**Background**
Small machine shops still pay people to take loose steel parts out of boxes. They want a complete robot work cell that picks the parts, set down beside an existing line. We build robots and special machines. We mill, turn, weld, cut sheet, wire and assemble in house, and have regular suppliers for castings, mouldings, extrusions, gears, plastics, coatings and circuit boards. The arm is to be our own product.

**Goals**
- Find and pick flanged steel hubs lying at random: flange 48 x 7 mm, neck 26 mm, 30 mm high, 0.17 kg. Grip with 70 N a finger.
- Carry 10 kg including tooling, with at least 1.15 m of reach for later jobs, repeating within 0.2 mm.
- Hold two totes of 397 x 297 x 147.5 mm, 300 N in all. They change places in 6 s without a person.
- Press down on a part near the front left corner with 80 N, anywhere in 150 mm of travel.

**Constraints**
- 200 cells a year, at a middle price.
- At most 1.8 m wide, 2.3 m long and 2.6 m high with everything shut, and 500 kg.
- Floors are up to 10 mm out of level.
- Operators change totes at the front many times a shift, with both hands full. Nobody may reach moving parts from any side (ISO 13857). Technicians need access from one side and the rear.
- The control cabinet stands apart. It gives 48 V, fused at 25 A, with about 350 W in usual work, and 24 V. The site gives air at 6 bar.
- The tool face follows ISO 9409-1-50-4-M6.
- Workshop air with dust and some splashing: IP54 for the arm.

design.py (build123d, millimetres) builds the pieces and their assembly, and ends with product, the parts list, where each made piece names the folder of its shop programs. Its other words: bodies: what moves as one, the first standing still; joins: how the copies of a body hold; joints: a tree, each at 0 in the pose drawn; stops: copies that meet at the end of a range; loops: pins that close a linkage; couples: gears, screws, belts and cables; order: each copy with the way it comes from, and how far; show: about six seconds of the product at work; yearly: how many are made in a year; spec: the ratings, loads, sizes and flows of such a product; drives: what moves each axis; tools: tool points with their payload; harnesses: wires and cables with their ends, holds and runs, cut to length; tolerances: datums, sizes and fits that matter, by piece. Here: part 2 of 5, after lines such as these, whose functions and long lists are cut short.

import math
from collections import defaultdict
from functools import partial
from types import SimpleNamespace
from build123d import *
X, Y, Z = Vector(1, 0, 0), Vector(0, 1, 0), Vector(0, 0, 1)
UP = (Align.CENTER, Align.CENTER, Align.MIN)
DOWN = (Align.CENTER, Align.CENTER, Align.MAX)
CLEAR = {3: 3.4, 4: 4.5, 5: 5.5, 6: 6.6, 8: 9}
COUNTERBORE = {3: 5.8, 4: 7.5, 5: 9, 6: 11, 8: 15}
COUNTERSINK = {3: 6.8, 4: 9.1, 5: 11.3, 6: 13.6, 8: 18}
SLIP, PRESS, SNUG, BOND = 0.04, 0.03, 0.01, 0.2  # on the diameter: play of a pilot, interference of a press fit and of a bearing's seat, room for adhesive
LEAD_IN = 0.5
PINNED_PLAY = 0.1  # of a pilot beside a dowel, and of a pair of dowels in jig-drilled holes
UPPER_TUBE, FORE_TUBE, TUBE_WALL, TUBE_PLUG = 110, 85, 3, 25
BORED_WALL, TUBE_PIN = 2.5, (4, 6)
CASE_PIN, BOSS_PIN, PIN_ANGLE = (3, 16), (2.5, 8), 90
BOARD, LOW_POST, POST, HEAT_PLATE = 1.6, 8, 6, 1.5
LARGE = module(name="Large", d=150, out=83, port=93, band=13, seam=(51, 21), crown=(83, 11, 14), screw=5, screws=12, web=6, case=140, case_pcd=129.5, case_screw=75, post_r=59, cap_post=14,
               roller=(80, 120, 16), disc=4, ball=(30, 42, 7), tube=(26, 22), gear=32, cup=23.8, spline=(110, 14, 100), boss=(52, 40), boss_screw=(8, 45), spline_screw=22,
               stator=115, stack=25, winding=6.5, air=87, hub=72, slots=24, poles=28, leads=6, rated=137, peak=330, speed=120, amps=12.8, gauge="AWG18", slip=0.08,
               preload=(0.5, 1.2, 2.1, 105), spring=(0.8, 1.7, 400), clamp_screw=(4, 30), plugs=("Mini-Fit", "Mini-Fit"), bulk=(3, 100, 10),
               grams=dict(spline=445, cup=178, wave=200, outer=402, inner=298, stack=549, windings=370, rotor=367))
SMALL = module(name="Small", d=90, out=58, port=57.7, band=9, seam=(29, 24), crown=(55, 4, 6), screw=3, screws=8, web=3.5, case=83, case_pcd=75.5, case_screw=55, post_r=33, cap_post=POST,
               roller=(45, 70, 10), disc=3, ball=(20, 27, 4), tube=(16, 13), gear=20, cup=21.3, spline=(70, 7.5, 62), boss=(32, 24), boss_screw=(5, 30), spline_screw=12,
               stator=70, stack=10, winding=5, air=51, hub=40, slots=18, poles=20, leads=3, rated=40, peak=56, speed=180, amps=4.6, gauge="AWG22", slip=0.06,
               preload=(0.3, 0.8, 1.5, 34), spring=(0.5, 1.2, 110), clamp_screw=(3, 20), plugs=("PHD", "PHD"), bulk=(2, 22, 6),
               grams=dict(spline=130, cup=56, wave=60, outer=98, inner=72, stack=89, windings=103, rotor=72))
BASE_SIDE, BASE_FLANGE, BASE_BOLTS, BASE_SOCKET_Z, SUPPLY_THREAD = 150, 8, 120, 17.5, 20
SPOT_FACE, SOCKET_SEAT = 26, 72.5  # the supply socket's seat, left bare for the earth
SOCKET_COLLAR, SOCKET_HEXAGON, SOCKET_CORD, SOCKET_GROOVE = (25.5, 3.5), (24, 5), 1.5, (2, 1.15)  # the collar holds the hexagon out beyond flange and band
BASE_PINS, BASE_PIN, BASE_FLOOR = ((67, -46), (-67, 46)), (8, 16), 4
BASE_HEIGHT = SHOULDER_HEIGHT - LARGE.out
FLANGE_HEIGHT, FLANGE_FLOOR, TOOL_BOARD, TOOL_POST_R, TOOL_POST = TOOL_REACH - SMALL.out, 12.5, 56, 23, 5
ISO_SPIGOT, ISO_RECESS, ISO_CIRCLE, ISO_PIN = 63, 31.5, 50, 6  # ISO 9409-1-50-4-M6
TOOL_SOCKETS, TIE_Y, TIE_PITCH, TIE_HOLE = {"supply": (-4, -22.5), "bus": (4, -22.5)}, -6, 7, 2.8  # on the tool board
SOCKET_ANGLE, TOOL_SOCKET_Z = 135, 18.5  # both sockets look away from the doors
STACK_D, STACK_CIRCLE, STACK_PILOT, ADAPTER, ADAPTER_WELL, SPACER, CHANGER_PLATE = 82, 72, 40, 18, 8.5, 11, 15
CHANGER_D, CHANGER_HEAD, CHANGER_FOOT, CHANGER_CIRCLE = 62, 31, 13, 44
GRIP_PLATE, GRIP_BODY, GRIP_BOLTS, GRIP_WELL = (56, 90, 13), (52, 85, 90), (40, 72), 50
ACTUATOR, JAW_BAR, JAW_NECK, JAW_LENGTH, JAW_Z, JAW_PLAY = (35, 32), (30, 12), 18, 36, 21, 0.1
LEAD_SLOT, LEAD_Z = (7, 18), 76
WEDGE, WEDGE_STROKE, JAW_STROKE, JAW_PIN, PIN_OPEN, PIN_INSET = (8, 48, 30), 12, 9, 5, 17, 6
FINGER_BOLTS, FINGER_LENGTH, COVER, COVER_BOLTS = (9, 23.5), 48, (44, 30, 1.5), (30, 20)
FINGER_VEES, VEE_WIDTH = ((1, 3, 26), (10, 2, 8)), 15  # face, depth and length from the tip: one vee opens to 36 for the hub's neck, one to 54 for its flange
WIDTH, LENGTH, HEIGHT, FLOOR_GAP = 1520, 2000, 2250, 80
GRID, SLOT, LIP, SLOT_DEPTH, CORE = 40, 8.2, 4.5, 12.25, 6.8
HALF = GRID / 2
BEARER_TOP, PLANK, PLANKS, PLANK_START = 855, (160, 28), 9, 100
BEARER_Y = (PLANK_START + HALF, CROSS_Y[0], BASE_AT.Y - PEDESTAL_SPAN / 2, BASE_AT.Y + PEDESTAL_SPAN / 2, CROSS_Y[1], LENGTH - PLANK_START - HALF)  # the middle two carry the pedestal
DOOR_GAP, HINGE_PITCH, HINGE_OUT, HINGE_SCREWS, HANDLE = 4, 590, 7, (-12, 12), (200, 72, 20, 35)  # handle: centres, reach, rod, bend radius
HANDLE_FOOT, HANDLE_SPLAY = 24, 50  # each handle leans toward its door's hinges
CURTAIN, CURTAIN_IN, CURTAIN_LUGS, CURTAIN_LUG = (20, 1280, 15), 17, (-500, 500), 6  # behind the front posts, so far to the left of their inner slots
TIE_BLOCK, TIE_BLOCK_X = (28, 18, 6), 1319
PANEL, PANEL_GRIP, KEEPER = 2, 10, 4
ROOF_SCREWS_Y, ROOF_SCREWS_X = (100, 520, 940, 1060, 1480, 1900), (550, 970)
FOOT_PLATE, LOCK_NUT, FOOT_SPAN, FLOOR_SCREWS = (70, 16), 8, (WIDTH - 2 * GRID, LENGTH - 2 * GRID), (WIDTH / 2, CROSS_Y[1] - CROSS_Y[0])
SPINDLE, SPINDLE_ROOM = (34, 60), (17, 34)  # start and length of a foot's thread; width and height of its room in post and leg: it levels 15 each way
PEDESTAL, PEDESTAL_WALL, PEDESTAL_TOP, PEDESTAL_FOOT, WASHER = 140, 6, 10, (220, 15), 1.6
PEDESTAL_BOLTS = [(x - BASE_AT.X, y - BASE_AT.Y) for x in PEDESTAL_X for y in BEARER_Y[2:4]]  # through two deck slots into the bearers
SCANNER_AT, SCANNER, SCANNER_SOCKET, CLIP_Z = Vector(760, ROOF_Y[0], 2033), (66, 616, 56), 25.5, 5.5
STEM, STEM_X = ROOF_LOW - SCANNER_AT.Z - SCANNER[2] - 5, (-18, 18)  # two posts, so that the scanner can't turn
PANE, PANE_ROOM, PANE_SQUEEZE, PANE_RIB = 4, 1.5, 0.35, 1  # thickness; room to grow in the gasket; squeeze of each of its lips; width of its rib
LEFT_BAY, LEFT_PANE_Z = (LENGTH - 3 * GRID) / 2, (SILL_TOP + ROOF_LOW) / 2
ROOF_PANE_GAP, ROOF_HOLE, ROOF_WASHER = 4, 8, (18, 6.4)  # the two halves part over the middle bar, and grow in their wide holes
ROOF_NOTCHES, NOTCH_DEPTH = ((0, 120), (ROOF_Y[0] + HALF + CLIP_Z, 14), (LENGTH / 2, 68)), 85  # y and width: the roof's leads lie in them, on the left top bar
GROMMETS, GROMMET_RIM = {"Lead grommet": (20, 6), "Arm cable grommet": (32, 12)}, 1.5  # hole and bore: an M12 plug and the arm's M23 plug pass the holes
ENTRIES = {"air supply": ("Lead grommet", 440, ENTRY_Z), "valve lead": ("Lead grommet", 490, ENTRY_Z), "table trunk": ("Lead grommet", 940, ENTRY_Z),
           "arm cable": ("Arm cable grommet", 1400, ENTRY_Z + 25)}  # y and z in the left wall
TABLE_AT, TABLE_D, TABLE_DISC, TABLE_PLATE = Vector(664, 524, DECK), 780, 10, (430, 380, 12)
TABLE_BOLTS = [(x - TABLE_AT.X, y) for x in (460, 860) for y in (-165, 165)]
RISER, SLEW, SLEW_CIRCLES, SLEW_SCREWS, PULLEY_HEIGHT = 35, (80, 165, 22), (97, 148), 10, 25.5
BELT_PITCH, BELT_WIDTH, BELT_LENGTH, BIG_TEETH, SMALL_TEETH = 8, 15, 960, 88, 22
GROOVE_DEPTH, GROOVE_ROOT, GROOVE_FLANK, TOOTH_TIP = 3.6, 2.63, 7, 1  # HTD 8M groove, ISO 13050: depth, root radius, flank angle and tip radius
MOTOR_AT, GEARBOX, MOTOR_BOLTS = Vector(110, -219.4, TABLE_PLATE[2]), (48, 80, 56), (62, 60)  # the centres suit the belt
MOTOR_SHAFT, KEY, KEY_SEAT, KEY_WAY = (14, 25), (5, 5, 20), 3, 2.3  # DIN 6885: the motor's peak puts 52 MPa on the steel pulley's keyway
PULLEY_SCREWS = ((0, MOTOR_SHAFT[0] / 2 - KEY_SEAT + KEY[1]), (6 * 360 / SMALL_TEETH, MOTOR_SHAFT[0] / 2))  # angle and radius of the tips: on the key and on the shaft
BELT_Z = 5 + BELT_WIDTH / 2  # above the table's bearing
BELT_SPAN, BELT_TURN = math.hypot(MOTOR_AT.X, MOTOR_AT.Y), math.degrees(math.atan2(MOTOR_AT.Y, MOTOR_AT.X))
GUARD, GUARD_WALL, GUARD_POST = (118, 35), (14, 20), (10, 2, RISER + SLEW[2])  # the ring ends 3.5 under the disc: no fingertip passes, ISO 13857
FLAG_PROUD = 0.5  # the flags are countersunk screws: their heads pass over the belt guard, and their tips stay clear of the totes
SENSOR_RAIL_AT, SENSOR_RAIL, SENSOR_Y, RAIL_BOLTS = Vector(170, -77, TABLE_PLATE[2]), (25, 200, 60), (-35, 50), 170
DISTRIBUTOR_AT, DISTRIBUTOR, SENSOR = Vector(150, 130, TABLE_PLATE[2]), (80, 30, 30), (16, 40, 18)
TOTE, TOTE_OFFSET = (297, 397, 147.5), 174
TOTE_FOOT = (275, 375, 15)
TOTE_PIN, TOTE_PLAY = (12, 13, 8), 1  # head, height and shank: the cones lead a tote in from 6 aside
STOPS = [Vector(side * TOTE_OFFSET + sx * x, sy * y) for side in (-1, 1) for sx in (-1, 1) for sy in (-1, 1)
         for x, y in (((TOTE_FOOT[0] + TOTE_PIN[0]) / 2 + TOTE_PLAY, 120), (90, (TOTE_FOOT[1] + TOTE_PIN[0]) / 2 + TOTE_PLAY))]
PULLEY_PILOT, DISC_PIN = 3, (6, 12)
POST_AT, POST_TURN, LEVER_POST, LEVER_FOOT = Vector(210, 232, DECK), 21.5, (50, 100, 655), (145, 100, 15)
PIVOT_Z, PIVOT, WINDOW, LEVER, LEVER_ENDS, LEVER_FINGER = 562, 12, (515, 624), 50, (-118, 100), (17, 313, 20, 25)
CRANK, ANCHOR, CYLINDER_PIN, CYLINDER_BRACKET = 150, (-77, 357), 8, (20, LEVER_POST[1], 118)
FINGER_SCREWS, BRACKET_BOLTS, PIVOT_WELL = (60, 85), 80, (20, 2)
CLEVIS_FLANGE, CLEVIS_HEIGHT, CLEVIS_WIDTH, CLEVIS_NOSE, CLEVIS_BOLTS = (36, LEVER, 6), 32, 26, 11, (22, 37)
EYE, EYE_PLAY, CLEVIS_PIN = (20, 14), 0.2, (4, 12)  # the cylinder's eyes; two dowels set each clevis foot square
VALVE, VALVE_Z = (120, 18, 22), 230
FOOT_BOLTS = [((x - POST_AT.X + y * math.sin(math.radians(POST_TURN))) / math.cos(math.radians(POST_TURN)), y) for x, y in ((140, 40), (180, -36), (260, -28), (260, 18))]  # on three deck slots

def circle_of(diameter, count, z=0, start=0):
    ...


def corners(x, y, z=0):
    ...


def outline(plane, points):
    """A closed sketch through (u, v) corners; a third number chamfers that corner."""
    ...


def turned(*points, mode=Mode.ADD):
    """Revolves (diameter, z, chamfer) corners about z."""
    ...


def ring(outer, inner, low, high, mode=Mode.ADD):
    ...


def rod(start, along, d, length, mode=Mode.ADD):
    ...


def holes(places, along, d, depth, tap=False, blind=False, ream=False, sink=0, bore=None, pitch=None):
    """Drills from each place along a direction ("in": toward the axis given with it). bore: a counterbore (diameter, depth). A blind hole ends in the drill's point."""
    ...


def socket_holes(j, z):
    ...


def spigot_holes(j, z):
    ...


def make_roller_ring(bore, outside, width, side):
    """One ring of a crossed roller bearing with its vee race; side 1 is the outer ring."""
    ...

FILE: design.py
def make_standoff(length, stud):
    with BuildPart() as standoff:
        with BuildSketch():
            RegularPolygon(2.75, 6, major_radius=False)
        extrude(amount=length)
        Cylinder(1.5, stud, align=DOWN)
        ring(3, 0, length - 4.5, length, Mode.SUBTRACT)
    return standoff.part


def make_panel_socket(thread, nose, length):
    """A round panel socket: its thread points to -z, its mouth to +z."""
    with BuildPart() as socket:
        with BuildSketch():
            RegularPolygon(thread / 2 + 1, 6, major_radius=False)
        extrude(amount=2.5)
        turned((0, -7), (thread, -7), (thread, 1), (nose, 2), (nose, length, 0.4), (nose - 2, length), (nose - 2, length - 1), (0, length - 1))
    return socket.part


def make_supply_socket():
    """Seats on its round collar, with an O-ring in the collar's face."""
    (wide, high), (flats, hexagon), (groove, deep) = SOCKET_COLLAR, SOCKET_HEXAGON, SOCKET_GROOVE
    with BuildPart() as socket:
        turned((0, -7), (SUPPLY_THREAD, -7), (SUPPLY_THREAD, deep), (SUPPLY_THREAD + 2 * groove, deep), (SUPPLY_THREAD + 2 * groove, 0), (wide, 0), (wide, high), (23, high),
               (23, 22, 0.4), (21, 22), (21, 21), (0, 21))
        with BuildSketch(Plane.XY.offset(high)):
            RegularPolygon(flats / 2, 6, major_radius=False)
        extrude(amount=hexagon)
    return socket.part


# ---------------------------------------------------------------- arm: base, tubes and tool flange
def make_base():
    j = LARGE
    with BuildPart() as base:
        with BuildSketch():
            RectangleRounded(BASE_SIDE, BASE_SIDE, 4)
        extrude(amount=BASE_FLANGE)
        turned((0, BASE_FLANGE), (j.neck, BASE_FLANGE), (j.neck, BASE_HEIGHT - j.band), (j.seat, BASE_HEIGHT - j.band), (j.seat, BASE_HEIGHT), (j.socket, BASE_HEIGHT, LEAD_IN),
               (j.socket, BASE_HEIGHT - j.band), (j.socket - 4, BASE_HEIGHT - j.band), (j.socket - 4, BASE_FLANGE + 1), (0, BASE_FLANGE + 1))
        ring(j.socket - 4, 0, BASE_FLOOR, BASE_FLANGE + 1, Mode.SUBTRACT)
        holes(corners(BASE_BOLTS, BASE_BOLTS, BASE_FLANGE), -Z, 8.5, BASE_FLANGE)
        holes([(x, y, BASE_FLANGE) for x, y in BASE_PINS], -Z, BASE_PIN[0] + SLIP, BASE_FLANGE, ream=True)
        socket_holes(j, BASE_HEIGHT - j.band / 2)
        rod((0, SOCKET_SEAT, BASE_SOCKET_Z), Y, SPOT_FACE, BASE_SIDE / 2 - SOCKET_SEAT, Mode.SUBTRACT)
        holes([(0, SOCKET_SEAT, BASE_SOCKET_Z)], -Y, SUPPLY_THREAD, 8.5, tap=True, pitch=1.5)  # supply socket
    return base.part


def collar(j, tube):
    """Length of a tube end between its port and its tube."""
    return 6 if j.neck - tube > 10 else 2


def tube_pin(tube, z, depth=0):
    """Where a pin clocks and secures a bonded tube end, so deep under the tube's skin."""
    return Vector((tube / 2 - depth) * (-1 if tube == UPPER_TUBE else 1), 0, z)


def make_tube_end(j, tube):
    spigot, recess, plug, top = j.socket - j.slip, j.socket - 2 * j.screw - 4, tube - 2 * BORED_WALL - BOND, collar(j, tube)
    bore = min(plug - 7, recess - 2)
    with BuildPart() as end:
        turned((recess, 0.3 - j.band), (spigot, 0.3 - j.band, LEAD_IN), (spigot, 0), (j.neck + 2, 0), (j.neck + 2, 2, 0.3), *[(tube + 1, top)] * (top > 2), (plug, top), (plug, top + TUBE_PLUG, 1),
               (bore, top + TUBE_PLUG, 1), (bore, -1), (recess, -1))
        spigot_holes(j, -j.band / 2)
        holes([tube_pin(tube, top + TUBE_PLUG / 2, BORED_WALL)], ("in", Z), TUBE_PIN[0] - 0.02, (plug - bore) / 2 + 1, ream=True)
    return end.part


def tube_length(tube, span, first, second):
    return span - first.port - second.port - collar(first, tube) - collar(second, tube)


def make_tube(d, wall, length):
    with BuildPart() as tube:
        ring(d, d - 2 * wall, 0, length)
    return tube.part


def make_arm_tube(d, length):
    bore, deep = d - 2 * BORED_WALL, TUBE_PLUG + 1
    with BuildPart() as tube:
        add(make_tube(d, TUBE_WALL, length))
        for end, inward in ((0, 1), (length, -1)):  # bored for the bond
            turned((0, end), (bore + 2 * LEAD_IN, end), (bore, end + inward * LEAD_IN), (bore, end + inward * deep), (0, end + inward * deep), mode=Mode.SUBTRACT)
            holes([tube_pin(d, end + inward * TUBE_PLUG / 2)], ("in", Z), TUBE_PIN[0] + SLIP, TUBE_WALL, ream=True)
    return tube.part


def make_tool_flange():
    j = SMALL
    with BuildPart() as flange:  # its face is ISO 9409-1-50-4-M6
        turned((0, 6), (ISO_RECESS, 6), (ISO_RECESS, 0, LEAD_IN), (ISO_SPIGOT, 0, LEAD_IN), (ISO_SPIGOT, 6.5), (j.d, 6.5, 2), (j.d, FLANGE_HEIGHT - j.band), (j.seat, FLANGE_HEIGHT - j.band),
               (j.seat, FLANGE_HEIGHT), (j.socket, FLANGE_HEIGHT, LEAD_IN), (j.socket, FLANGE_HEIGHT - j.band), (j.socket - 2, FLANGE_HEIGHT - j.band), (j.socket - 2, FLANGE_FLOOR), (0, FLANGE_FLOOR))
        holes(circle_of(ISO_CIRCLE, 4, 0, 45), Z, 6, 8, tap=True, blind=True)
        holes(circle_of(ISO_CIRCLE, 1, 0, 90), Z, ISO_PIN, 6, ream=True, blind=True)
        holes(circle_of(2 * TOOL_POST_R, 2, FLANGE_FLOOR), -Z, 3, 6, tap=True, blind=True)
        holes(circle_of(j.d, 1, TOOL_SOCKET_Z, SOCKET_ANGLE), ("in", Z), 8, 7, tap=True, pitch=1)
        socket_holes(j, FLANGE_HEIGHT - j.band / 2)
    return flange.part


def make_tool_board():
    with BuildPart() as board:
        with BuildSketch():
            Circle(TOOL_BOARD / 2)
            with PolarLocations(TOOL_POST_R, 2):
                Circle(1.6, mode=Mode.SUBTRACT)
            with Locations(*[(k * TIE_PITCH, TIE_Y) for k in (-1, 0, 1)]):  # for two cable ties
                Circle(TIE_HOLE / 2, mode=Mode.SUBTRACT)
        extrude(amount=BOARD)
    return board.part


# ---------------------------------------------------------------- tool stack and gripper: each piece stands on z = 0
def make_tool_adapter():
    with BuildPart() as adapter:  # mates with ISO 9409-1-50-4-M6
        turned((STACK_PILOT, 0, LEAD_IN), (STACK_D, 0, LEAD_IN), (STACK_D, ADAPTER, LEAD_IN), (ISO_RECESS - PINNED_PLAY, ADAPTER), (ISO_RECESS - PINNED_PLAY, ADAPTER + 5, LEAD_IN), (20, ADAPTER + 5), (20, 3), (STACK_PILOT, 3))
        holes(circle_of(ISO_CIRCLE, 4, 0, 45), Z, CLEAR[6], ADAPTER, bore=(COUNTERBORE[6], ADAPTER_WELL))
        holes(circle_of(ISO_CIRCLE, 1, ADAPTER, 90), -Z, ISO_PIN - 0.02, 7, ream=True, blind=True)
        holes(circle_of(STACK_CIRCLE, 4), Z, 4, 10, tap=True, blind=True)
    return adapter.part


def make_tool_spacer():
    with BuildPart() as spacer:
        turned((STACK_PILOT, 0, LEAD_IN), (STACK_D, 0, LEAD_IN), (STACK_D, SPACER, LEAD_IN), (STACK_PILOT - SLIP, SPACER), (STACK_PILOT - SLIP, SPACER + 2.5, LEAD_IN), (30, SPACER + 2.5), (30, 3), (STACK_PILOT, 3))
        holes(circle_of(STACK_CIRCLE, 4), Z, CLEAR[4], SPACER)
    return spacer.part


def make_changer_plate():
    with BuildPart() as plate:
        turned((20, 0, LEAD_IN), (STACK_D, 0, LEAD_IN), (STACK_D, CHANGER_PLATE, LEAD_IN), (STACK_PILOT - SLIP, CHANGER_PLATE), (STACK_PILOT - SLIP, CHANGER_PLATE + 2.5, LEAD_IN), (20, CHANGER_PLATE + 2.5))
        holes(circle_of(STACK_CIRCLE, 4), Z, CLEAR[4], CHANGER_PLATE, bore=(COUNTERBORE[4], 4.5))
        holes(circle_of(ISO_CIRCLE + 2, 4, CHANGER_PLATE, 45), -Z, CLEAR[5], CHANGER_PLATE, bore=(COUNTERBORE[5], 6))
    return plate.part


def make_changer_head():
    with BuildPart() as head:
        turned((0, 0), (CHANGER_D, 0, 1), (CHANGER_D, CHANGER_HEAD, 1), (20 - SLIP, CHANGER_HEAD), (20 - SLIP, CHANGER_HEAD + 3, LEAD_IN), (0, CHANGER_HEAD + 3))
        with Locations((-19.5, -34, 2)):  # feed-through block
            Box(30, 20, 27, align=UP)
        rod((-19.5, -44, 14), -Y, 16, 4)
        rod((-19.5, -48, 14), Y, 11, 3, Mode.SUBTRACT)
        for at in corners(22, 19):  # its four screws
            rod((at.X - 19.5, -44, at.Y + 15.5), Y, 4, 1.5, Mode.SUBTRACT)
        rod((0, 0, 23), X.rotate(Axis.Z, -38), 9, 39)  # release button
        holes(circle_of(ISO_CIRCLE + 2, 4, CHANGER_HEAD, 45), -Z, 5, 9)
    return head.part


def make_changer_foot():
    with BuildPart() as foot:
        turned((0, 0), (CHANGER_D - 7, 0, 1), (CHANGER_D - 7, CHANGER_FOOT), (0, CHANGER_FOOT))
        holes(circle_of(CHANGER_CIRCLE, 4, 0, 45), Z, 5, 11)
    return foot.part


def make_gripper_plate():
    with BuildPart() as plate:
        with BuildSketch():
            RectangleRounded(*GRIP_PLATE[:2], 3)
        extrude(amount=GRIP_PLATE[2])
        holes(circle_of(CHANGER_CIRCLE, 4, 0, 45), Z, CLEAR[5], GRIP_PLATE[2], bore=(COUNTERBORE[5], 5.5))
        holes(corners(*GRIP_BOLTS), Z, 4, GRIP_PLATE[2], tap=True)
    return plate.part


def make_gripper_body():
    wide, long, high = GRIP_BODY
    with BuildPart() as body:
        with BuildSketch():
            RectangleRounded(wide, long, 2)
        extrude(amount=high)
        with BuildSketch(Plane.XY.offset(high)):  # actuator pocket
            RectangleRounded(ACTUATOR[0] + 0.2, ACTUATOR[0] + 0.2, 5.5)
        extrude(amount=-ACTUATOR[1], mode=Mode.SUBTRACT)
        with BuildSketch():  # wedge chamber
            RectangleRounded(JAW_NECK, WEDGE[1] + 8, 7)
        extrude(amount=high - ACTUATOR[1] - 8, mode=Mode.SUBTRACT)
        with BuildSketch(Plane.XZ):  # T-slot of the jaws
            Rectangle(JAW_NECK, JAW_Z + JAW_BAR[1] / 2 + 3, align=(Align.CENTER, Align.MIN))
            with Locations((0, JAW_Z)):
                Rectangle(*JAW_BAR)
        extrude(amount=long, both=True, mode=Mode.SUBTRACT)
        with BuildSketch(Plane.YZ.offset(wide / 2)):  # rating plate recess and two sensor grooves
            with Locations((0, 50)):
                RectangleRounded(40, 14, 3)
            with Locations((0, 30), (0, 80)):
                Rectangle(long, 4)
        extrude(amount=-1, mode=Mode.SUBTRACT)
        holes([(wide / 2, y, z) for y, z in ((-25, 63), (25, 63))], -X, 8, 5, blind=True)
        holes([(wide / 2, 0, 12), (wide / 2, -27, 48), (wide / 2, 27, 48)], -X, 5, 4, blind=True)
        holes([(-wide / 2, side * PIN_OPEN, JAW_Z) for side in (-1, 1)], X, JAW_PIN + 1, (wide - JAW_BAR[0]) / 2)  # the jaw pins go in here
        holes([(0, 0, high - ACTUATOR[1])], -Z, 8, 8)
        with Locations((0, long / 2, high)):  # the actuator drops in with its cable
            Box(LEAD_SLOT[0], long, LEAD_SLOT[1], align=DOWN, mode=Mode.SUBTRACT)
        holes(corners(*GRIP_BOLTS), Z, CLEAR[4], GRIP_WELL + 1, bore=(COUNTERBORE[4], GRIP_WELL))
        holes(corners(*GRIP_BOLTS, high), -Z, CLEAR[4], high - GRIP_WELL)
        holes(corners(*COVER_BOLTS), Z, 3, 6, tap=True, blind=True)
    return body.part


def make_actuator():
    with BuildPart() as actuator:
        with BuildSketch():
            RectangleRounded(ACTUATOR[0], ACTUATOR[0], 5.5)
        extrude(amount=ACTUATOR[1])
        ring(6.1, 0, 0, ACTUATOR[1] - 4, Mode.SUBTRACT)
    return actuator.part


def make_actuator_rod():
    top = GRIP_BODY[2] - 4 - WEDGE_STROKE - JAW_Z - 12
    with BuildPart() as push_rod:
        turned((0, 8), (4, 8), (4, 0), (6, 0), (6, top), (0, top))
    return push_rod.part


def make_wedge():
    with BuildPart() as wedge:  # its origin is level with the pins of the open jaws
        with BuildSketch(Plane.YZ):
            with Locations((0, 12 - WEDGE[2] / 2)):
                RectangleRounded(*WEDGE[1:], 3)
            for side in (-1, 1):
                SlotCenterPoint((side * (PIN_OPEN - JAW_STROKE / 2), -WEDGE_STROKE / 2), (side * PIN_OPEN, 0), JAW_PIN + 0.1, mode=Mode.SUBTRACT)
        extrude(amount=WEDGE[0] / 2, both=True)
        holes([(0, 0, 12)], -Z, 4.2, WEDGE[2])  # a screw from below draws it against the rod
    return wedge.part


def make_jaw():
    with BuildPart() as jaw:  # its origin is on its pin
        with BuildSketch(Plane.XZ.offset(PIN_INSET)):
            Rectangle(JAW_BAR[0] - 0.4, JAW_BAR[1] - JAW_PLAY)
            Rectangle(JAW_NECK - JAW_PLAY, JAW_Z - 0.3, align=(Align.CENTER, Align.MAX))
        extrude(amount=-JAW_LENGTH)
        with BuildSketch():  # fork for the wedge
            with Locations((0, -PIN_INSET)):
                RectangleRounded(WEDGE[0] + 1, 50, 3.5)
        extrude(amount=JAW_Z, both=True, mode=Mode.SUBTRACT)
        holes([(JAW_BAR[0] / 2, 0, 0)], -X, JAW_PIN - 0.02, JAW_BAR[0], ream=True)
        holes([(side * 10, JAW_LENGTH - PIN_INSET, 0) for side in (-1, 1)], -Y, 4, 4, blind=True)  # seats for sensor magnets
        holes([(side * FINGER_BOLTS[0] / 2, FINGER_BOLTS[1], 0.3 - JAW_Z) for side in (-1, 1)], Z, 4, 8, tap=True, blind=True)
    return jaw.part


def make_jaw_pin():
    length = JAW_BAR[0] - 2
    with BuildPart() as pin:  # its thread faces the hole in the body, through which it is pulled
        add(make_dowel(JAW_PIN, length))
        ring(3, 0, length - 8, length, Mode.SUBTRACT)
    return pin.part


def vee(face, depth):
    """What is cut from a finger to leave one gripping vee."""
    half = VEE_WIDTH / 2
    with BuildSketch() as room:
        Polygon((-2 * half, -8), (2 * half, -8), (2 * half, face), (half, face), (0, face + depth), (-half, face), (-2 * half, face), align=None)
        fillet([v for v in room.vertices() if abs(abs(v.X) - half) > 1], 3.5)
    return room.sketch


def make_finger():
    face = FINGER_VEES[0][0]
    with BuildPart() as finger:
        side = outline(Plane.YZ, [(17, 0), (30, 0), (30, -10), (16, -10), (15.5, -FINGER_LENGTH, 1.5), (face, -FINGER_LENGTH), (face, -5), (12, -5)])
        extrude(side, JAW_NECK / 2 - 0.5, both=True)
        fillet(finger.edges().filter_by(Axis.X).filter_by_position(Axis.Y, 11, 16.5).filter_by_position(Axis.Z, -11, 0), 3.5)
        for level, depth, length in FINGER_VEES:
            extrude(Pos(0, 0, -FINGER_LENGTH) * vee(level, depth), length, mode=Mode.SUBTRACT)
        holes([(s * FINGER_BOLTS[0] / 2, FINGER_BOLTS[1], 0) for s in (-1, 1)], -Z, CLEAR[4], 10)
    return finger.part


def make_plate(x, y, thickness, radius=0, places=(), hole=0):
    """A flat rectangle with cut holes: covers and panels."""
    with BuildPart() as plate:
        with BuildSketch():
            RectangleRounded(x, y, radius) if radius else Rectangle(x, y)
            if places:
                with Locations(*places):
                    Circle(hole / 2, mode=Mode.SUBTRACT)
        extrude(amount=thickness)
    return plate.part


# ---------------------------------------------------------------- frame
def slot_section():
    """A T-slot that opens toward +x at the origin."""
    half = [(1, SLOT / 2), (-LIP, SLOT / 2), (-LIP, 10), (-8, 10), (-SLOT_DEPTH, 5.75)]
    return outline(Plane.XY, half + [(u, -v) for u, v in half[::-1]])


def cores(cells):
    return [(k - (cells - 1) / 2) * GRID for k in range(cells)]


def make_profile(cells, length, tapped=(0, 1), through_x=(), through_y=(), bolts=(), spindle=False):
    """A 40 x 40 or 80 x 40 profile along z. Its cores are tapped M8 at the ends; key holes reach the screws of the members that meet it."""
    with BuildPart() as profile:
        with BuildSketch():
            RectangleRounded(cells * GRID, GRID, 4)
            mouths = [Location((x, side * HALF), 90 * side) for x in cores(cells) for side in (-1, 1)] + [Location((side * cells * HALF, 0), 90 - 90 * side) for side in (-1, 1)]
            add([mouth * slot_section() for mouth in mouths], mode=Mode.SUBTRACT)
            with GridLocations(GRID, 0, cells, 1):
                Circle(CORE / 2, mode=Mode.SUBTRACT)
            with GridLocations(cells * GRID - 10, GRID - 10, 2, 2):
                Rectangle(6, 6, mode=Mode.SUBTRACT)
            if cells > 1:
                add(outline(Plane.XY, [(8, -17.5), (8, -11), (12.5, -6.5), (12.5, 6.5), (8, 11), (8, 17.5), (-8, 17.5), (-8, 11), (-12.5, 6.5), (-12.5, -6.5), (-8, -11), (-8, -17.5)]), mode=Mode.SUBTRACT)
        extrude(amount=length)
        for end in tapped:
            holes([(x, 0, end * length) for x in cores(cells)], Z * (1 - 2 * end), 8, 20, tap=True)
        if through_x:
            holes([(cells * HALF, 0, z) for z in through_x], -X, 7, cells * GRID)
        if through_y:
            holes([(x, HALF, z) for z in through_y for x in cores(cells)], -Y, 7, GRID)
        if bolts:
            holes([(x, HALF, z) for x, z in bolts], -Y, CLEAR[8], GRID, bore=(14, 21))
        if spindle:
            with BuildSketch(Plane.XZ.offset(HALF)):
                RectangleRounded(SPINDLE_ROOM[0], 2 * SPINDLE_ROOM[1], 4.5)
            extrude(amount=-SPINDLE_ROOM[0] / 2, mode=Mode.SUBTRACT)
    return profile.part


def make_plank(bolts=()):
    wide, thick = PLANK
    with BuildPart() as plank:
        with BuildSketch():
            with Locations((0, -thick / 2)):
                RectangleRounded(wide - 0.4, thick, 2)
            add([Location((x, 0), 90) * slot_section() for x in cores(4)], mode=Mode.SUBTRACT)
            with Locations((0, -thick / 2)):
                with GridLocations(GRID, 0, 3, 1):
                    Rectangle(15, thick - 6, mode=Mode.SUBTRACT)
                with GridLocations(wide - 10, 0, 2, 1):
                    Rectangle(5, thick - 6, mode=Mode.SUBTRACT)
            with Locations((0, -19.5)):
                with GridLocations(GRID, 0, 4, 1):
                    Rectangle(20, 9, mode=Mode.SUBTRACT)
        extrude(amount=LENGTH - 2 * PLANK_START)
        holes([(x, 0, LENGTH - PLANK_START - y) for x, y in plank_screws()], -Y, CLEAR[6], thick, bore=(COUNTERBORE[6], thick - 4))
        if bolts:
            holes([(HALF, 0, LENGTH - PLANK_START - y) for y in bolts], -Y, CLEAR[8], thick)
    return plank.part


def plank_screws():
    return list(zip((-HALF, HALF, -HALF, -HALF, HALF, -HALF), BEARER_Y))


def make_deck_edge():
    with BuildPart() as edge:
        with BuildSketch():
            Rectangle(PLANK_START - GRID, PLANK[1])
            Rectangle(PLANK_START - GRID - 6, PLANK[1] - 6, mode=Mode.SUBTRACT)
        extrude(amount=WIDTH / 2 - GRID - 0.5, both=True)
        for face, d in ((1, COUNTERBORE[8]), (-1, CLEAR[8])):  # the screws' heads pass the upper wall
            holes([(-10, face * PLANK[1] / 2, side * (WIDTH / 2 - 3 * HALF)) for side in (-1, 1)], Y * -face, d, 3)
    return edge.part


def make_floor_panel():
    with BuildPart() as panel:
        add(make_plate(WIDTH - 4, LENGTH - 4, PANEL, 4, corners(*FLOOR_SCREWS), CLEAR[6]))
        with GridLocations(*FOOT_SPAN, 2, 2):
            Hole(SPINDLE_ROOM[0] / 2)
            with GridLocations(GRID, GRID, 2, 2):
                Hole(CLEAR[8] / 2)
    return panel.part


def make_foot_plate():
    side, thick = FOOT_PLATE
    with BuildPart() as plate:
        add(make_plate(side, side, thick, 6))
        holes(corners(GRID, GRID), Z, CLEAR[8], thick, sink=COUNTERSINK[8])
        holes([(0, 0, 0)], Z, 16, thick, tap=True)
    return plate.part


def make_levelling_foot():
    with BuildPart() as foot:
        turned((0, 0), (80, 0), (80, 8, 2), (34, 18), (22, 20), (16, 24), (16, sum(SPINDLE)), (0, sum(SPINDLE)))
        with BuildSketch(Plane.XY.offset(24)):
            RegularPolygon(11, 6, major_radius=False)
        extrude(amount=10)
    return foot.part


def make_post_cap():
    with BuildPart() as cap:
        add(make_plate(2 * GRID, GRID, 4, 4))
        with GridLocations(GRID, 0, 2, 1):
            Cylinder(CORE / 2 + 0.04, 8, align=DOWN)  # ribbed pegs
    return cap.part


def make_panel_gasket(x, y):
    """The U strip round a panel, for an opening of x by y."""
    with BuildPart() as gasket:
        Box(x + 2 * SLOT_DEPTH, y + 2 * SLOT_DEPTH, SLOT)
        Box(x - 4, y - 4, SLOT, mode=Mode.SUBTRACT)
        Box(x + 2 * PANEL_GRIP - 0.6, y + 2 * PANEL_GRIP - 0.6, PANEL - 1, mode=Mode.SUBTRACT)  # squeezed by a seventh
    return gasket.part


def make_pane(x, y):
    """For an opening of x by y: it stands in the slots all round."""
    return make_plate(x + 2 * PANEL_GRIP, y + 2 * PANEL_GRIP, PANE)


def make_left_pane(middle):
    """For the bay about y = middle, with the holes that its leads leave by."""
    with BuildPart() as pane:
        add(make_pane(LEFT_BAY, UPPER_BAY))
        for grommet, y, z in ENTRIES.values():
            if abs(y - middle) < LEFT_BAY / 2:
                with Locations((y - middle, z - LEFT_PANE_Z)):
                    Hole(GROMMETS[grommet][0] / 2)
    return pane.part


def make_roof_pane():
    """The front half of the roof, from the cell's corner; the rear half is the same piece, turned over."""
    with BuildPart() as pane:
        with BuildSketch():
            with Locations((WIDTH / 2, LENGTH / 4)):
                RectangleRounded(WIDTH - ROOF_PANE_GAP, LENGTH / 2 - ROOF_PANE_GAP, 4)
            with Locations(*[(x, y) for x in SIDES for y in ROOF_SCREWS_Y if y < LENGTH / 2], *[(x, ENDS[0]) for x in ROOF_SCREWS_X]):
                Circle(ROOF_HOLE / 2, mode=Mode.SUBTRACT)
            for y, wide in ROOF_NOTCHES:
                with Locations((0, y)):
                    RectangleRounded(2 * NOTCH_DEPTH, wide, 5, mode=Mode.SUBTRACT)
        extrude(amount=PANE)
    return pane.part


def make_pane_gasket(x, y):
    """The U strip round a pane, for an opening of x by y. A soft rib in its bottom bears on the pane's edge, and gives as the pane grows."""
    edge, groove = 2 * PANEL_GRIP, PANE - 2 * PANE_SQUEEZE
    with BuildPart() as gasket:
        Box(x + 2 * SLOT_DEPTH, y + 2 * SLOT_DEPTH, SLOT)
        Box(x + edge + PANE_ROOM, y + edge + PANE_ROOM, groove, mode=Mode.SUBTRACT)
        Box(x + edge + PANE_ROOM, y + edge + PANE_ROOM, PANE_RIB)
        Box(x + edge - PANE_SQUEEZE, y + edge - PANE_SQUEEZE, PANE_RIB, mode=Mode.SUBTRACT)
        Box(x, y, SLOT, mode=Mode.SUBTRACT)
    return gasket.part


def make_pane_grommet(hole, bore):
    rim, low, high = hole + 2 * GROMMET_RIM, -GROMMET_RIM, PANE + GROMMET_RIM
    with BuildPart() as grommet:
        turned((bore, low, 0.5), (rim, low, 0.5), (rim, 0), (hole, 0), (hole, PANE), (rim, PANE), (rim, high, 0.5), (bore, high, 0.5))
        Box(0.1, rim, 4 * PANE, align=(Align.CENTER, Align.MAX, Align.CENTER), mode=Mode.SUBTRACT)  # slit, so that it goes round a laid lead
    return grommet.part


SNAP_FEET = [(-4, 0), (-4, -LIP), (-4.5, -LIP), (-3.5, -7), (-2.8, -7), (-2.8, 1), (2.8, 1), (2.8, -7), (3.5, -7), (4.5, -LIP), (4, -LIP), (4, 0)]

def make_panel_block():
    with BuildPart() as block:  # snaps into a slot
        extrude(outline(Plane.YZ, [(PANEL - HALF, 0), *SNAP_FEET, (8, 0), (8, 20), (PANEL - HALF, 20)]), 12, both=True)
        rod((0, PANEL - HALF, 12), Y, 5, 14, Mode.SUBTRACT)
    return block.part


def make_slot_clip(d, along):
    with BuildPart() as holder:
        extrude(outline(Plane.YZ, [(-6, 0), *SNAP_FEET, (6, 0), (6, 10, 1.5), (-6, 10, 1.5)]), 5, both=True)
        rod(Z * CLIP_Z - along * 6, along, d, 12, Mode.SUBTRACT)
    return holder.part


def make_cable_holder(d):
    with BuildPart() as holder:
        extrude(outline(Plane.YZ, [(-6, 0), (6, 0), (6, 9, 2), (-6, 9, 2)]), 4, both=True)
        rod((-4, 0, CLIP_Z), X, d, 8, Mode.SUBTRACT)
    return holder.part


def make_gusset():
    with BuildPart() as gusset:
        extrude(outline(Plane.XZ, [(0, 0), (GRID, 0), (GRID, 6), (6, GRID), (0, GRID)]), 19, both=True)
        extrude(outline(Plane.XZ, [(6, 6), (GRID, 6), (6, GRID)]), 15, both=True, mode=Mode.SUBTRACT)
        rod((HALF, 0, 0), Z, CLEAR[6], 6, Mode.SUBTRACT)
        rod((0, 0, HALF), X, CLEAR[6], 6, Mode.SUBTRACT)
        for y in (-17, 17):
            rod((HALF + 3, y, HALF + 3), -X - Z, 2.4, 6, Mode.SUBTRACT)
    return gusset.part


def make_gusset_cover():
    with BuildPart() as cover:
        Box(48, 38, 1.5, align=UP)
        with GridLocations(0, 34, 1, 2):
            Cylinder(1.22, 5, align=DOWN)
    return cover.part


def make_hinge_leaf(side):
    """side -1: the leaf on the post, with the pin; 1: the leaf on the door."""
    with BuildPart() as leaf:
        with Locations((side * 19, -HINGE_OUT / 2, 0)):
            Box(38, HINGE_OUT, 48)
        Cylinder(HINGE_OUT - 0.2, 48)
        for low, high in ((-12, 12),) if side < 0 else ((-24, -11.9), (11.9, 24)):
            ring(2 * HINGE_OUT + 0.6, 0, low, high, Mode.SUBTRACT)
        Cylinder(3 if side < 0 else 3.05, 48, mode=Mode.ADD if side < 0 else Mode.SUBTRACT)
        holes([(side * (HALF + DOOR_GAP / 2), 0, z) for z in HINGE_SCREWS], -Y, CLEAR[5], HINGE_OUT, sink=COUNTERSINK[5])
    return leaf.part


def make_catch():
    with BuildPart() as catch:
        extrude(outline(Plane.XZ, [(-12, 0), (20, 0), (20, KEEPER), (58, KEEPER), (58, 18), (14, 18), (14, 6), (-12, 6)]), 11, both=True)
        rod((0, 0, 0), Z, CLEAR[5], 6, Mode.SUBTRACT)
    return catch.part


def make_keeper():
    with BuildPart() as keeper:
        ring(22, 0, 0, KEEPER)
        holes([(0, 0, KEEPER)], -Z, CLEAR[5], KEEPER, sink=COUNTERSINK[5] + 0.4)
    return keeper.part


def make_curtain_bar(looks):
    """One bar of the light curtain: it lies along y on two flat brackets, and looks over their screws' heads toward +x (1) or away from them toward -x (-1)."""
    wide, long, high = CURTAIN
    with BuildPart() as bar:
        with BuildSketch():
            with Locations(*[(-CURTAIN_IN / 2, y) for y in CURTAIN_LUGS]):
                RectangleRounded(wide + CURTAIN_IN, 24, 3)
            with Locations(*[(0, y) for y in CURTAIN_LUGS]):
                Circle(CLEAR[5] / 2, mode=Mode.SUBTRACT)
        extrude(amount=CURTAIN_LUG)
        with Locations((-CURTAIN_IN, 0, CURTAIN_LUG)):
            Box(*CURTAIN, align=UP)
        with Locations((looks * wide / 2 - CURTAIN_IN, 0, CURTAIN_LUG + high / 2)):  # window
            Box(1, long - 6, high - 6, mode=Mode.SUBTRACT)
    return bar.part


def make_tie_block():
    with BuildPart() as block:
        add(make_plate(*TIE_BLOCK, 2, [(0, 0)], CLEAR[5]))
        with GridLocations(TIE_BLOCK[0] - 10, 0, 2, 1):
            Box(5, TIE_BLOCK[1], TIE_BLOCK[2], mode=Mode.SUBTRACT)
    return block.part


def make_handle():
    span, reach, d, bend = HANDLE
    leg = [(0, 0), (0, HANDLE_FOOT), ((reach - HANDLE_FOOT) * math.tan(math.radians(HANDLE_SPLAY)), reach)]
    with BuildPart() as handle:
        with BuildLine():
            FilletPolyline(*[(-span / 2, y, z) for y, z in leg], *[(span / 2, y, z) for y, z in leg[::-1]], radius=bend)
        with BuildSketch():
            with Locations((-span / 2, 0)):
                Circle(d / 2)
        sweep()
        holes([(side * span / 2, 0, 0) for side in (-1, 1)], Z, 8, 20, tap=True, blind=True)
    return handle.part


def make_pedestal_foot():
    side, thick = PEDESTAL_FOOT
    with BuildPart() as foot:
        add(make_plate(side, side, thick, 10, [(0, 0)], 60))
        holes([(x, y, thick) for x, y in PEDESTAL_BOLTS], -Z, CLEAR[8], thick)
    return foot.part


def make_pedestal_top():
    with BuildPart() as top:
        add(make_plate(BASE_SIDE - 0.5, BASE_SIDE - 0.5, PEDESTAL_TOP, 4))
        holes(corners(BASE_BOLTS, BASE_BOLTS, PEDESTAL_TOP), -Z, 8, PEDESTAL_TOP, tap=True)
        holes([(x, y, PEDESTAL_TOP) for x, y in BASE_PINS], -Z, BASE_PIN[0] - 0.02, PEDESTAL_TOP, ream=True)
    return top.part


def make_scanner():
    wide, long, high = SCANNER
    with BuildPart() as scanner:
        with BuildSketch(Plane.XZ):
            RectangleRounded(wide, high, 8, align=(Align.CENTER, Align.MIN))
        extrude(amount=long / 2, both=True)
        fillet(scanner.edges().filter_by(Plane.XZ), 4)
        with BuildSketch(*[Plane.XZ.offset(side * (long / 2 - 14)) for side in (-1, 1)]):  # seams of the end caps
            with Locations((0, high / 2)):
                Rectangle(wide + 2, high + 2)
                RectangleRounded(wide - 1.6, high - 1.6, 7.2, mode=Mode.SUBTRACT)
        extrude(amount=0.5, both=True, mode=Mode.SUBTRACT)
        with Locations(*[(0, side * long / 2, 6 + 5.5 * k) for side in (-1, 1) for k in range(9)]):  # cooling fins at both ends
            Box(wide, 22, 2.5, mode=Mode.SUBTRACT)
        with GridLocations(0, long - 90, 1, 2):  # windows of projector and camera, in raised bezels
            add(Pos(0, 0, -2) * make_plate(46, 54, 3, 4))
            Box(38, 46, 6, mode=Mode.SUBTRACT)
        with Locations((0, 0, high - 40)):  # mounting saddle
            Box(wide + 4, 130, 45, align=UP)
        for side in (-1, 1):  # screw heads of the saddle and of both optical units
            for out, y, z in ((2, -30, 22), (2, 0, 22), (2, 30, 22), (2, 0, 34), (0, 70 - long / 2, high / 2), (0, long / 2 - 70, high / 2)):
                rod((side * (wide / 2 + out), y, z), X * side, 6, 1)
                rod((side * (wide / 2 + out), y, z), X * side, 2.5, 1, Mode.SUBTRACT)
        for at in corners(wide - 12, 110, high + 5):
            rod(at, Z, 7, 3)
            rod(at + Z, Z, 3, 2, Mode.SUBTRACT)
        holes([(x, 0, high + 5) for x in STEM_X], -Z, 8, 14)
        for x in (-12, 12):  # M12 sockets: data, and the capped one for a separate supply
            rod((x, SCANNER_SOCKET, high), Z, 12, 15)
    return scanner.part


def make_scanner_stem():
    with BuildPart() as stem:
        turned((0, -11), (8, -11), (8, 0), (16, 0), (16, STEM), (8, STEM), (8, STEM - 14), (0, STEM - 14))
    return stem.part


# ---------------------------------------------------------------- turntable and totes
def make_table_plate():
    thick = TABLE_PLATE[2]
    with BuildPart() as plate:
        with BuildSketch():
            RectangleRounded(*TABLE_PLATE[:2], 6)
            with Locations((MOTOR_AT.X, MOTOR_AT.Y + 13)):  # tongue for the gear motor
                RectangleRounded(80, 104, 6)
        extrude(amount=thick)
        holes([(x, y, thick) for x, y in TABLE_BOLTS], -Z, CLEAR[6], thick, bore=(COUNTERBORE[6], 6.5))
        holes(circle_of(SLEW_CIRCLES[1], SLEW_SCREWS, thick) + [MOTOR_AT + at for at in corners(*MOTOR_BOLTS)] + [SENSOR_RAIL_AT + Y * side * RAIL_BOLTS / 2 for side in (-1, 1)], -Z, 5, thick, tap=True)
        holes([at.rotate(Axis.Z, BELT_TURN) for at in guard_screws(thick)], -Z, 5, thick, tap=True)
        holes([DISTRIBUTOR_AT + X * side * 33 for side in (-1, 1)], -Z, 4, thick, tap=True)
    return plate.part


def make_table_riser():
    with BuildPart() as riser:
        turned((130, 0, LEAD_IN), (SLEW[1] + 7, 0, LEAD_IN), (SLEW[1] + 7, RISER + 4, LEAD_IN), (SLEW[1], RISER + 4, LEAD_IN), (SLEW[1], RISER), (130, RISER))
        holes(circle_of(SLEW_CIRCLES[1], SLEW_SCREWS, RISER), -Z, CLEAR[5], RISER)
    return riser.part


def make_slew_ring(side):
    with BuildPart() as slew:
        add(make_roller_ring(*SLEW, side))
        if side > 0:
            holes(circle_of(SLEW_CIRCLES[1], SLEW_SCREWS, SLEW[2]), -Z, CLEAR[5], SLEW[2], bore=(9.5, 5.4))
        else:
            holes(circle_of(SLEW_CIRCLES[0], SLEW_SCREWS), Z, 5, SLEW[2])
    return slew.part


def tip_diameter(teeth):
    """Of an HTD 8M pulley."""
    return round(teeth * BELT_PITCH / math.pi - 1.37, 1)


def toothed(teeth):
    rim, flank = tip_diameter(teeth) / 2, X.rotate(Axis.Z, GROOVE_FLANK)
    with BuildSketch() as groove:
        with BuildLine():
            root = CenterArc((0, 0), GROOVE_ROOT, 90 + GROOVE_FLANK, 180 - 2 * GROOVE_FLANK)
            Polyline(root @ 1, root @ 1 + Vector(flank.X, -flank.Y) * GROOVE_DEPTH, root @ 0 + flank * GROOVE_DEPTH, root @ 0)
        make_face()
    with BuildSketch() as wheel:
        Circle(rim)
        with PolarLocations(rim - GROOVE_DEPTH + GROOVE_ROOT, teeth):
            add(groove.sketch, mode=Mode.SUBTRACT)
        fillet([v for v in wheel.vertices() if Vector(v).length > rim - 0.01], TOOTH_TIP)
    return wheel.sketch


def make_table_pulley():
    with BuildPart() as pulley:
        extrude(Pos(0, 0, 4) * toothed(BIG_TEETH), BELT_WIDTH + 2)
        ring(116, 0, 0, PULLEY_HEIGHT)
        turned((0, -PULLEY_PILOT), (SLEW[0] - 0.12, -PULLEY_PILOT, LEAD_IN), (SLEW[0] - 0.12, 0), (0, 0))
        ring(SLEW[0] - 10, 0, -PULLEY_PILOT, PULLEY_HEIGHT, Mode.SUBTRACT)
        holes(circle_of(SLEW_CIRCLES[0], 2, PULLEY_HEIGHT, PIN_ANGLE), -Z, DISC_PIN[0] - 0.02, DISC_PIN[1] / 2, ream=True, blind=True)
        holes(circle_of(SLEW_CIRCLES[0], SLEW_SCREWS, PULLEY_HEIGHT), -Z, CLEAR[5], PULLEY_HEIGHT)
    return pulley.part


def make_motor_pulley():
    with BuildPart() as pulley:
        extrude(Pos(0, 0, 4) * toothed(SMALL_TEETH), BELT_WIDTH + 2)
        for z in (3, BELT_WIDTH + 6):
            ring(tip_diameter(SMALL_TEETH) + 7, 0, z, z + 1)
        ring(MOTOR_SHAFT[0] + SNUG, 0, 0, PULLEY_HEIGHT, Mode.SUBTRACT)
        Box(MOTOR_SHAFT[0] / 2 + KEY_WAY, KEY[0], PULLEY_HEIGHT, align=(Align.MIN, Align.CENTER, Align.MIN), mode=Mode.SUBTRACT)
        for angle, _ in PULLEY_SCREWS:
            rod((0, 0, BELT_Z), X.rotate(Axis.Z, angle), 4, tip_diameter(SMALL_TEETH) / 2, Mode.SUBTRACT)
    return pulley.part


def belt_side(big, small):
    """The way out from a straight run between circles about the table's and the motor's axes."""
    return X.rotate(Axis.Z, math.degrees(math.acos((big - small) / BELT_SPAN)))


def belt_plan(big, small, more=0):
    out = belt_side(big, small)
    back = Vector(out.X, -out.Y)
    with BuildSketch() as plan:
        with BuildLine():
            first = ThreePointArc(out * (big + more), X * -(big + more), back * (big + more))
            second = ThreePointArc(X * BELT_SPAN + back * (small + more), X * (BELT_SPAN + small + more), X * BELT_SPAN + out * (small + more))
            Line(first @ 1, second @ 0)
            Line(second @ 1, first @ 0)
        make_face()
    return plan.sketch


def make_belt():
    tips = tip_diameter(BIG_TEETH) / 2, tip_diameter(SMALL_TEETH) / 2
    with BuildPart() as belt:  # drawn without its teeth
        extrude(belt_plan(*tips, 2.4), BELT_WIDTH)
        extrude(belt_plan(*tips), BELT_WIDTH, mode=Mode.SUBTRACT)
    return belt.part


def guard_screws(z=0):
    side = X * BELT_SPAN / 2 + belt_side(*GUARD) * (sum(GUARD) + GUARD_WALL[0]) / 2
    return [Vector(-GUARD[0] - GUARD_WALL[0] / 2, 0, z), Vector(side.X, side.Y, z), Vector(side.X, -side.Y, z)]


def make_guard_floor():
    with BuildPart() as floor:
        with BuildSketch():
            add(belt_plan(*GUARD, GUARD_WALL[0]))
            Circle(SLEW[1] / 2 + 2, mode=Mode.SUBTRACT)
            with Locations((BELT_SPAN, 0)):  # the motor's shaft slides in this slot, which the gearbox covers from below
                SlotCenterToCenter(6, MOTOR_SHAFT[0] + 6, 90 - BELT_TURN, mode=Mode.SUBTRACT)
            with Locations(*guard_screws()):
                Circle(CLEAR[5] / 2, mode=Mode.SUBTRACT)
        extrude(amount=PANEL)
    return floor.part


def make_belt_guard():
    wall, high = GUARD_WALL
    with BuildPart() as guard:  # keeps fingers from the belt's nips
        extrude(belt_plan(*GUARD, wall), high)
        extrude(belt_plan(*GUARD), high, mode=Mode.SUBTRACT)
        holes(guard_screws(high), -Z, CLEAR[5], high, bore=(COUNTERBORE[5], high / 2))
    return guard.part


def make_table_motor():
    with BuildPart() as motor:
        add(make_plate(*GEARBOX, 5))
        with BuildSketch():  # slotted foot, by which the belt is tensioned
            RectangleRounded(74, GEARBOX[1], 5)
            with Locations(*corners(*MOTOR_BOLTS)):
                SlotCenterToCenter(6, CLEAR[5], 90, mode=Mode.SUBTRACT)
        extrude(amount=6)
        rod((0, -43, 22), -Y, 52, 81)
        rod((0, 0, 22), -Y, 30, 132)
        with BuildSketch(Plane.XZ.offset(52), Plane.XZ.offset(114)):  # seams of the end shields
            with Locations((0, 22)):
                Circle(27)
                Circle(25.2, mode=Mode.SUBTRACT)
        extrude(amount=0.5, both=True, mode=Mode.SUBTRACT)
        with Locations((-36, -101, 0)):  # terminal box
            Box(30, 40, 30, align=UP)
        heads = [(x, -GEARBOX[1] / 2, 50) for x in (-15, 15)] + [(at.X, -124, at.Y + 22) for at in circle_of(42, 4, 0, 45)]
        for at, out in [(at, -Y) for at in heads] + [((GEARBOX[0] / 2, at.X, at.Y + 33), X) for at in corners(56, 30)]:  # screw heads of the gearbox's covers and the end shield
            rod(at, out, 6, 1.5)
            rod(at, out, 2.5, 1.5, Mode.SUBTRACT)
        ring(MOTOR_SHAFT[0] + 0.1, 0, 20, GEARBOX[2], Mode.SUBTRACT)
    return motor.part


def key_place():
    """In the motor's shaft, level with the belt."""
    return Pos(MOTOR_SHAFT[0] / 2 - KEY_SEAT, 0, RISER + SLEW[2] + BELT_Z)


def make_motor_shaft():
    d, top = MOTOR_SHAFT[0], GEARBOX[2] + MOTOR_SHAFT[1]
    with BuildPart() as shaft:
        turned((0, 20), (d, 20), (d, top, LEAD_IN), (0, top))
        add(key_place() * make_key(), mode=Mode.SUBTRACT)
    return shaft.part


def make_sensor_rail():
    with BuildPart() as rail:
        Box(*SENSOR_RAIL, align=UP)
        holes([(0, side * RAIL_BOLTS / 2, SENSOR_RAIL[2]) for side in (-1, 1)], -Z, CLEAR[5], SENSOR_RAIL[2], bore=(10, 10))
        holes([(0, y + step, SENSOR_RAIL[2]) for y in SENSOR_Y for step in (-14, 14)], -Z, 3, 8, tap=True, blind=True)
    return rail.part


def flag_places():
    """Under the disc: one flag for the first sensor as drawn, one for the second after half a turn."""
    return [Vector(SENSOR_RAIL_AT.X, SENSOR_RAIL_AT.Y + y, 0) * side for y, side in zip(SENSOR_Y, (1, -1))]


def make_table_disc():
    with BuildPart() as disc:
        Cylinder(TABLE_D / 2, TABLE_DISC, align=UP)
        holes(circle_of(SLEW_CIRCLES[0], SLEW_SCREWS, TABLE_DISC), -Z, CLEAR[5], TABLE_DISC, sink=COUNTERSINK[5] + 0.4)
        holes([at + Z * TABLE_DISC for at in STOPS], -Z, TOTE_PIN[2] - 0.02, TABLE_DISC, ream=True)
        holes(circle_of(SLEW_CIRCLES[0], 2, TABLE_DISC, PIN_ANGLE), -Z, DISC_PIN[0] + PINNED_PLAY, TABLE_DISC, ream=True)
        holes(flag_places(), Z, 8, TABLE_DISC, tap=True, sink=COUNTERSINK[8] - 2 * FLAG_PROUD)
    return disc.part


def make_tote_pin():
    head, high, shank = TOTE_PIN
    with BuildPart() as pin:
        turned((0, 1 - TABLE_DISC), (shank, 1 - TABLE_DISC, LEAD_IN), (shank, 0), (head, 0), (head, 4), (2, high), (0, high))
    return pin.part


def make_tote():
    wide, long, high = TOTE
    foot = TOTE_FOOT[2]
    with BuildPart() as tote:  # VDA 4500 small load carrier
        add(make_plate(*TOTE_FOOT, 6))
        add(make_plate(wide - 26, long - 44, high, 4))
        for z, thick in ((foot, 4), (high - 32, 3), (high - 6, 6)):  # belts round the walls
            add(Pos(0, 0, z) * make_plate(wide, long, thick, 8))
        with Locations((0, 0, foot)):
            for y in (20, 135, 165, long / 2 - 12):  # ribs of the long sides
                with GridLocations(0, 2 * y, 1, 2):
                    Box(wide - 1, 3, high - foot, align=UP)
            for x in (105, wide / 2 - 12):  # ribs of the ends
                with GridLocations(2 * x, 0, 2, 1):
                    Box(3, long - 1, high - foot, align=UP)
            Box(135, long - 2, high - foot, align=UP)  # lifting shafts with their label faces
            with GridLocations(172, 0, 2, 1):  # short ribs under the corner shelves
                Box(3, long - 1, 57, align=UP)
        with Locations((0, 0, high - 32)):  # webs between the two upper belts
            with GridLocations(0, 78, 1, 3):
                Box(wide - 1, 3, 28, align=UP)
        with Locations(*[(0, side * (long / 2 - 1), high - 45) for side in (-1, 1)]):  # card pockets
            Box(120, 3, 74, mode=Mode.SUBTRACT)
        with GridLocations(TOTE_FOOT[0], 130, 2, 2):  # gaps in the stacking foot
            Box(6, 40, 2 * foot, mode=Mode.SUBTRACT)
        with Locations((0, 0, 72)):
            with GridLocations(wide - 80, long - 62, 2, 2):
                Box(79, 61, 4)
        with GridLocations(0, long - 12, 1, 2):
            Box(64, 24, 2 * (foot + 14), mode=Mode.SUBTRACT)
        add(Pos(0, 0, 5) * make_plate(wide - 32, long - 51, high, 4), mode=Mode.SUBTRACT)
        with BuildSketch(Plane.XY.offset(high)):  # ledges inside the walls, and pockets by the corners
            Rectangle(wide - 29, long - 90)
            Rectangle(wide - 110, long - 48)
            with GridLocations(wide - 62, 0, 2, 1):
                Rectangle(20, long - 46)
        extrude(amount=-24, mode=Mode.SUBTRACT)
        with Locations(*[(0, side * (long / 2 - 2), high - 20) for side in (-1, 1)]):  # bars over the card pockets
            Box(122, 2, 4)
        add(Pos(0, 0, high - 4) * make_plate(TOTE_FOOT[0] + 3, TOTE_FOOT[1] + 3, 5, 6), mode=Mode.SUBTRACT)
    return tote.part


def make_workpiece():
    with BuildPart() as workpiece:
        turned((12, 0), (48, 0, 1), (48, 7, 1), (26, 7, 2), (26, 30, 1), (12, 30))
    return workpiece.part


# ---------------------------------------------------------------- lever post
def make_lever_foot():
    thick = LEVER_FOOT[2]
    with BuildPart() as foot:
        Box(*LEVER_FOOT, align=UP)
        holes([(x, y, thick) for x, y in FOOT_BOLTS], -Z, CLEAR[6], thick, bore=(COUNTERBORE[6], 6.5))
        holes([(0, side * 30, 0) for side in (-1, 1)], Z, CLEAR[8], thick, sink=COUNTERSINK[8] + 0.4)
    return foot.part


def make_lever_post():
    wide, deep, high = LEVER_POST
    low = LEVER_FOOT[2]
    with BuildPart() as post:
        with Locations((0, 0, low)):
            Box(wide, deep, high - low, align=UP)
        with BuildSketch(Plane.YZ):
            with Locations((0, sum(WINDOW) / 2)):
                RectangleRounded(LEVER + 1, WINDOW[1] - WINDOW[0], 9)
        extrude(amount=wide, both=True, mode=Mode.SUBTRACT)
        holes([(0, -deep / 2, PIVOT_Z)], Y, PIVOT - 0.02, deep, ream=True)
        rod((0, -deep / 2, PIVOT_Z), Y, *PIVOT_WELL, Mode.SUBTRACT)
        holes([(0, side * 30, low) for side in (-1, 1)], Z, 8, 18, tap=True, blind=True)
        holes([(-wide / 2, 0, ANCHOR[1] + side * BRACKET_BOLTS / 2) for side in (-1, 1)], X, 8, 16, tap=True, blind=True)
        holes([(0, deep / 2, VALVE_Z + side * 35) for side in (-1, 1)], -Y, 4, 10, tap=True, blind=True)
    return post.part


def clevis_dowels(z=0):
    return [Vector(0, side * CLEVIS_BOLTS[1] / 2, z) for side in (-1, 1)]


def clevis_holes(x):
    """For a clevis foot on the face at x that looks toward -x."""
    holes([(x, at.Y, at.X) for at in corners(*CLEVIS_BOLTS)], X, 5, 12, tap=True, blind=True)
    holes([(x, at.Y, 0) for at in clevis_dowels()], X, CLEVIS_PIN[0] - 0.02, CLEVIS_PIN[1] - CLEVIS_FLANGE[2] + 1, ream=True, blind=True)


def make_lever():
    rear, front = LEVER_ENDS
    with BuildPart() as lever:
        with Locations(((rear + front) / 2, 0, 0)):
            Box(front - rear, LEVER, LEVER)
        holes([(0, -LEVER / 2, 0)], Y, PIVOT + 4, LEVER, ream=True)
        clevis_holes(rear)
        holes([(x, 0, LEVER / 2) for x in FINGER_SCREWS], -Z, 8, 18, tap=True, blind=True)
    return lever.part


def make_lever_finger():
    start, end, wide, high = LEVER_FINGER
    with BuildPart() as finger:
        extrude(outline(Plane.XZ, [(start, 0), (end, 0, 5), (end, high, 5), (start, high, 10)]), wide / 2, both=True)
        holes([(x, 0, high) for x in FINGER_SCREWS], -Z, CLEAR[8], high)
    return finger.part


def make_cylinder_bracket():
    thick = CYLINDER_BRACKET[0]
    with BuildPart() as bracket:
        Box(*CYLINDER_BRACKET, align=(Align.MAX, Align.CENTER, Align.CENTER))
        holes([(-thick, 0, side * BRACKET_BOLTS / 2) for side in (-1, 1)], X, CLEAR[8], thick, bore=(COUNTERBORE[8], 8.5))
        clevis_holes(-thick)
    return bracket.part
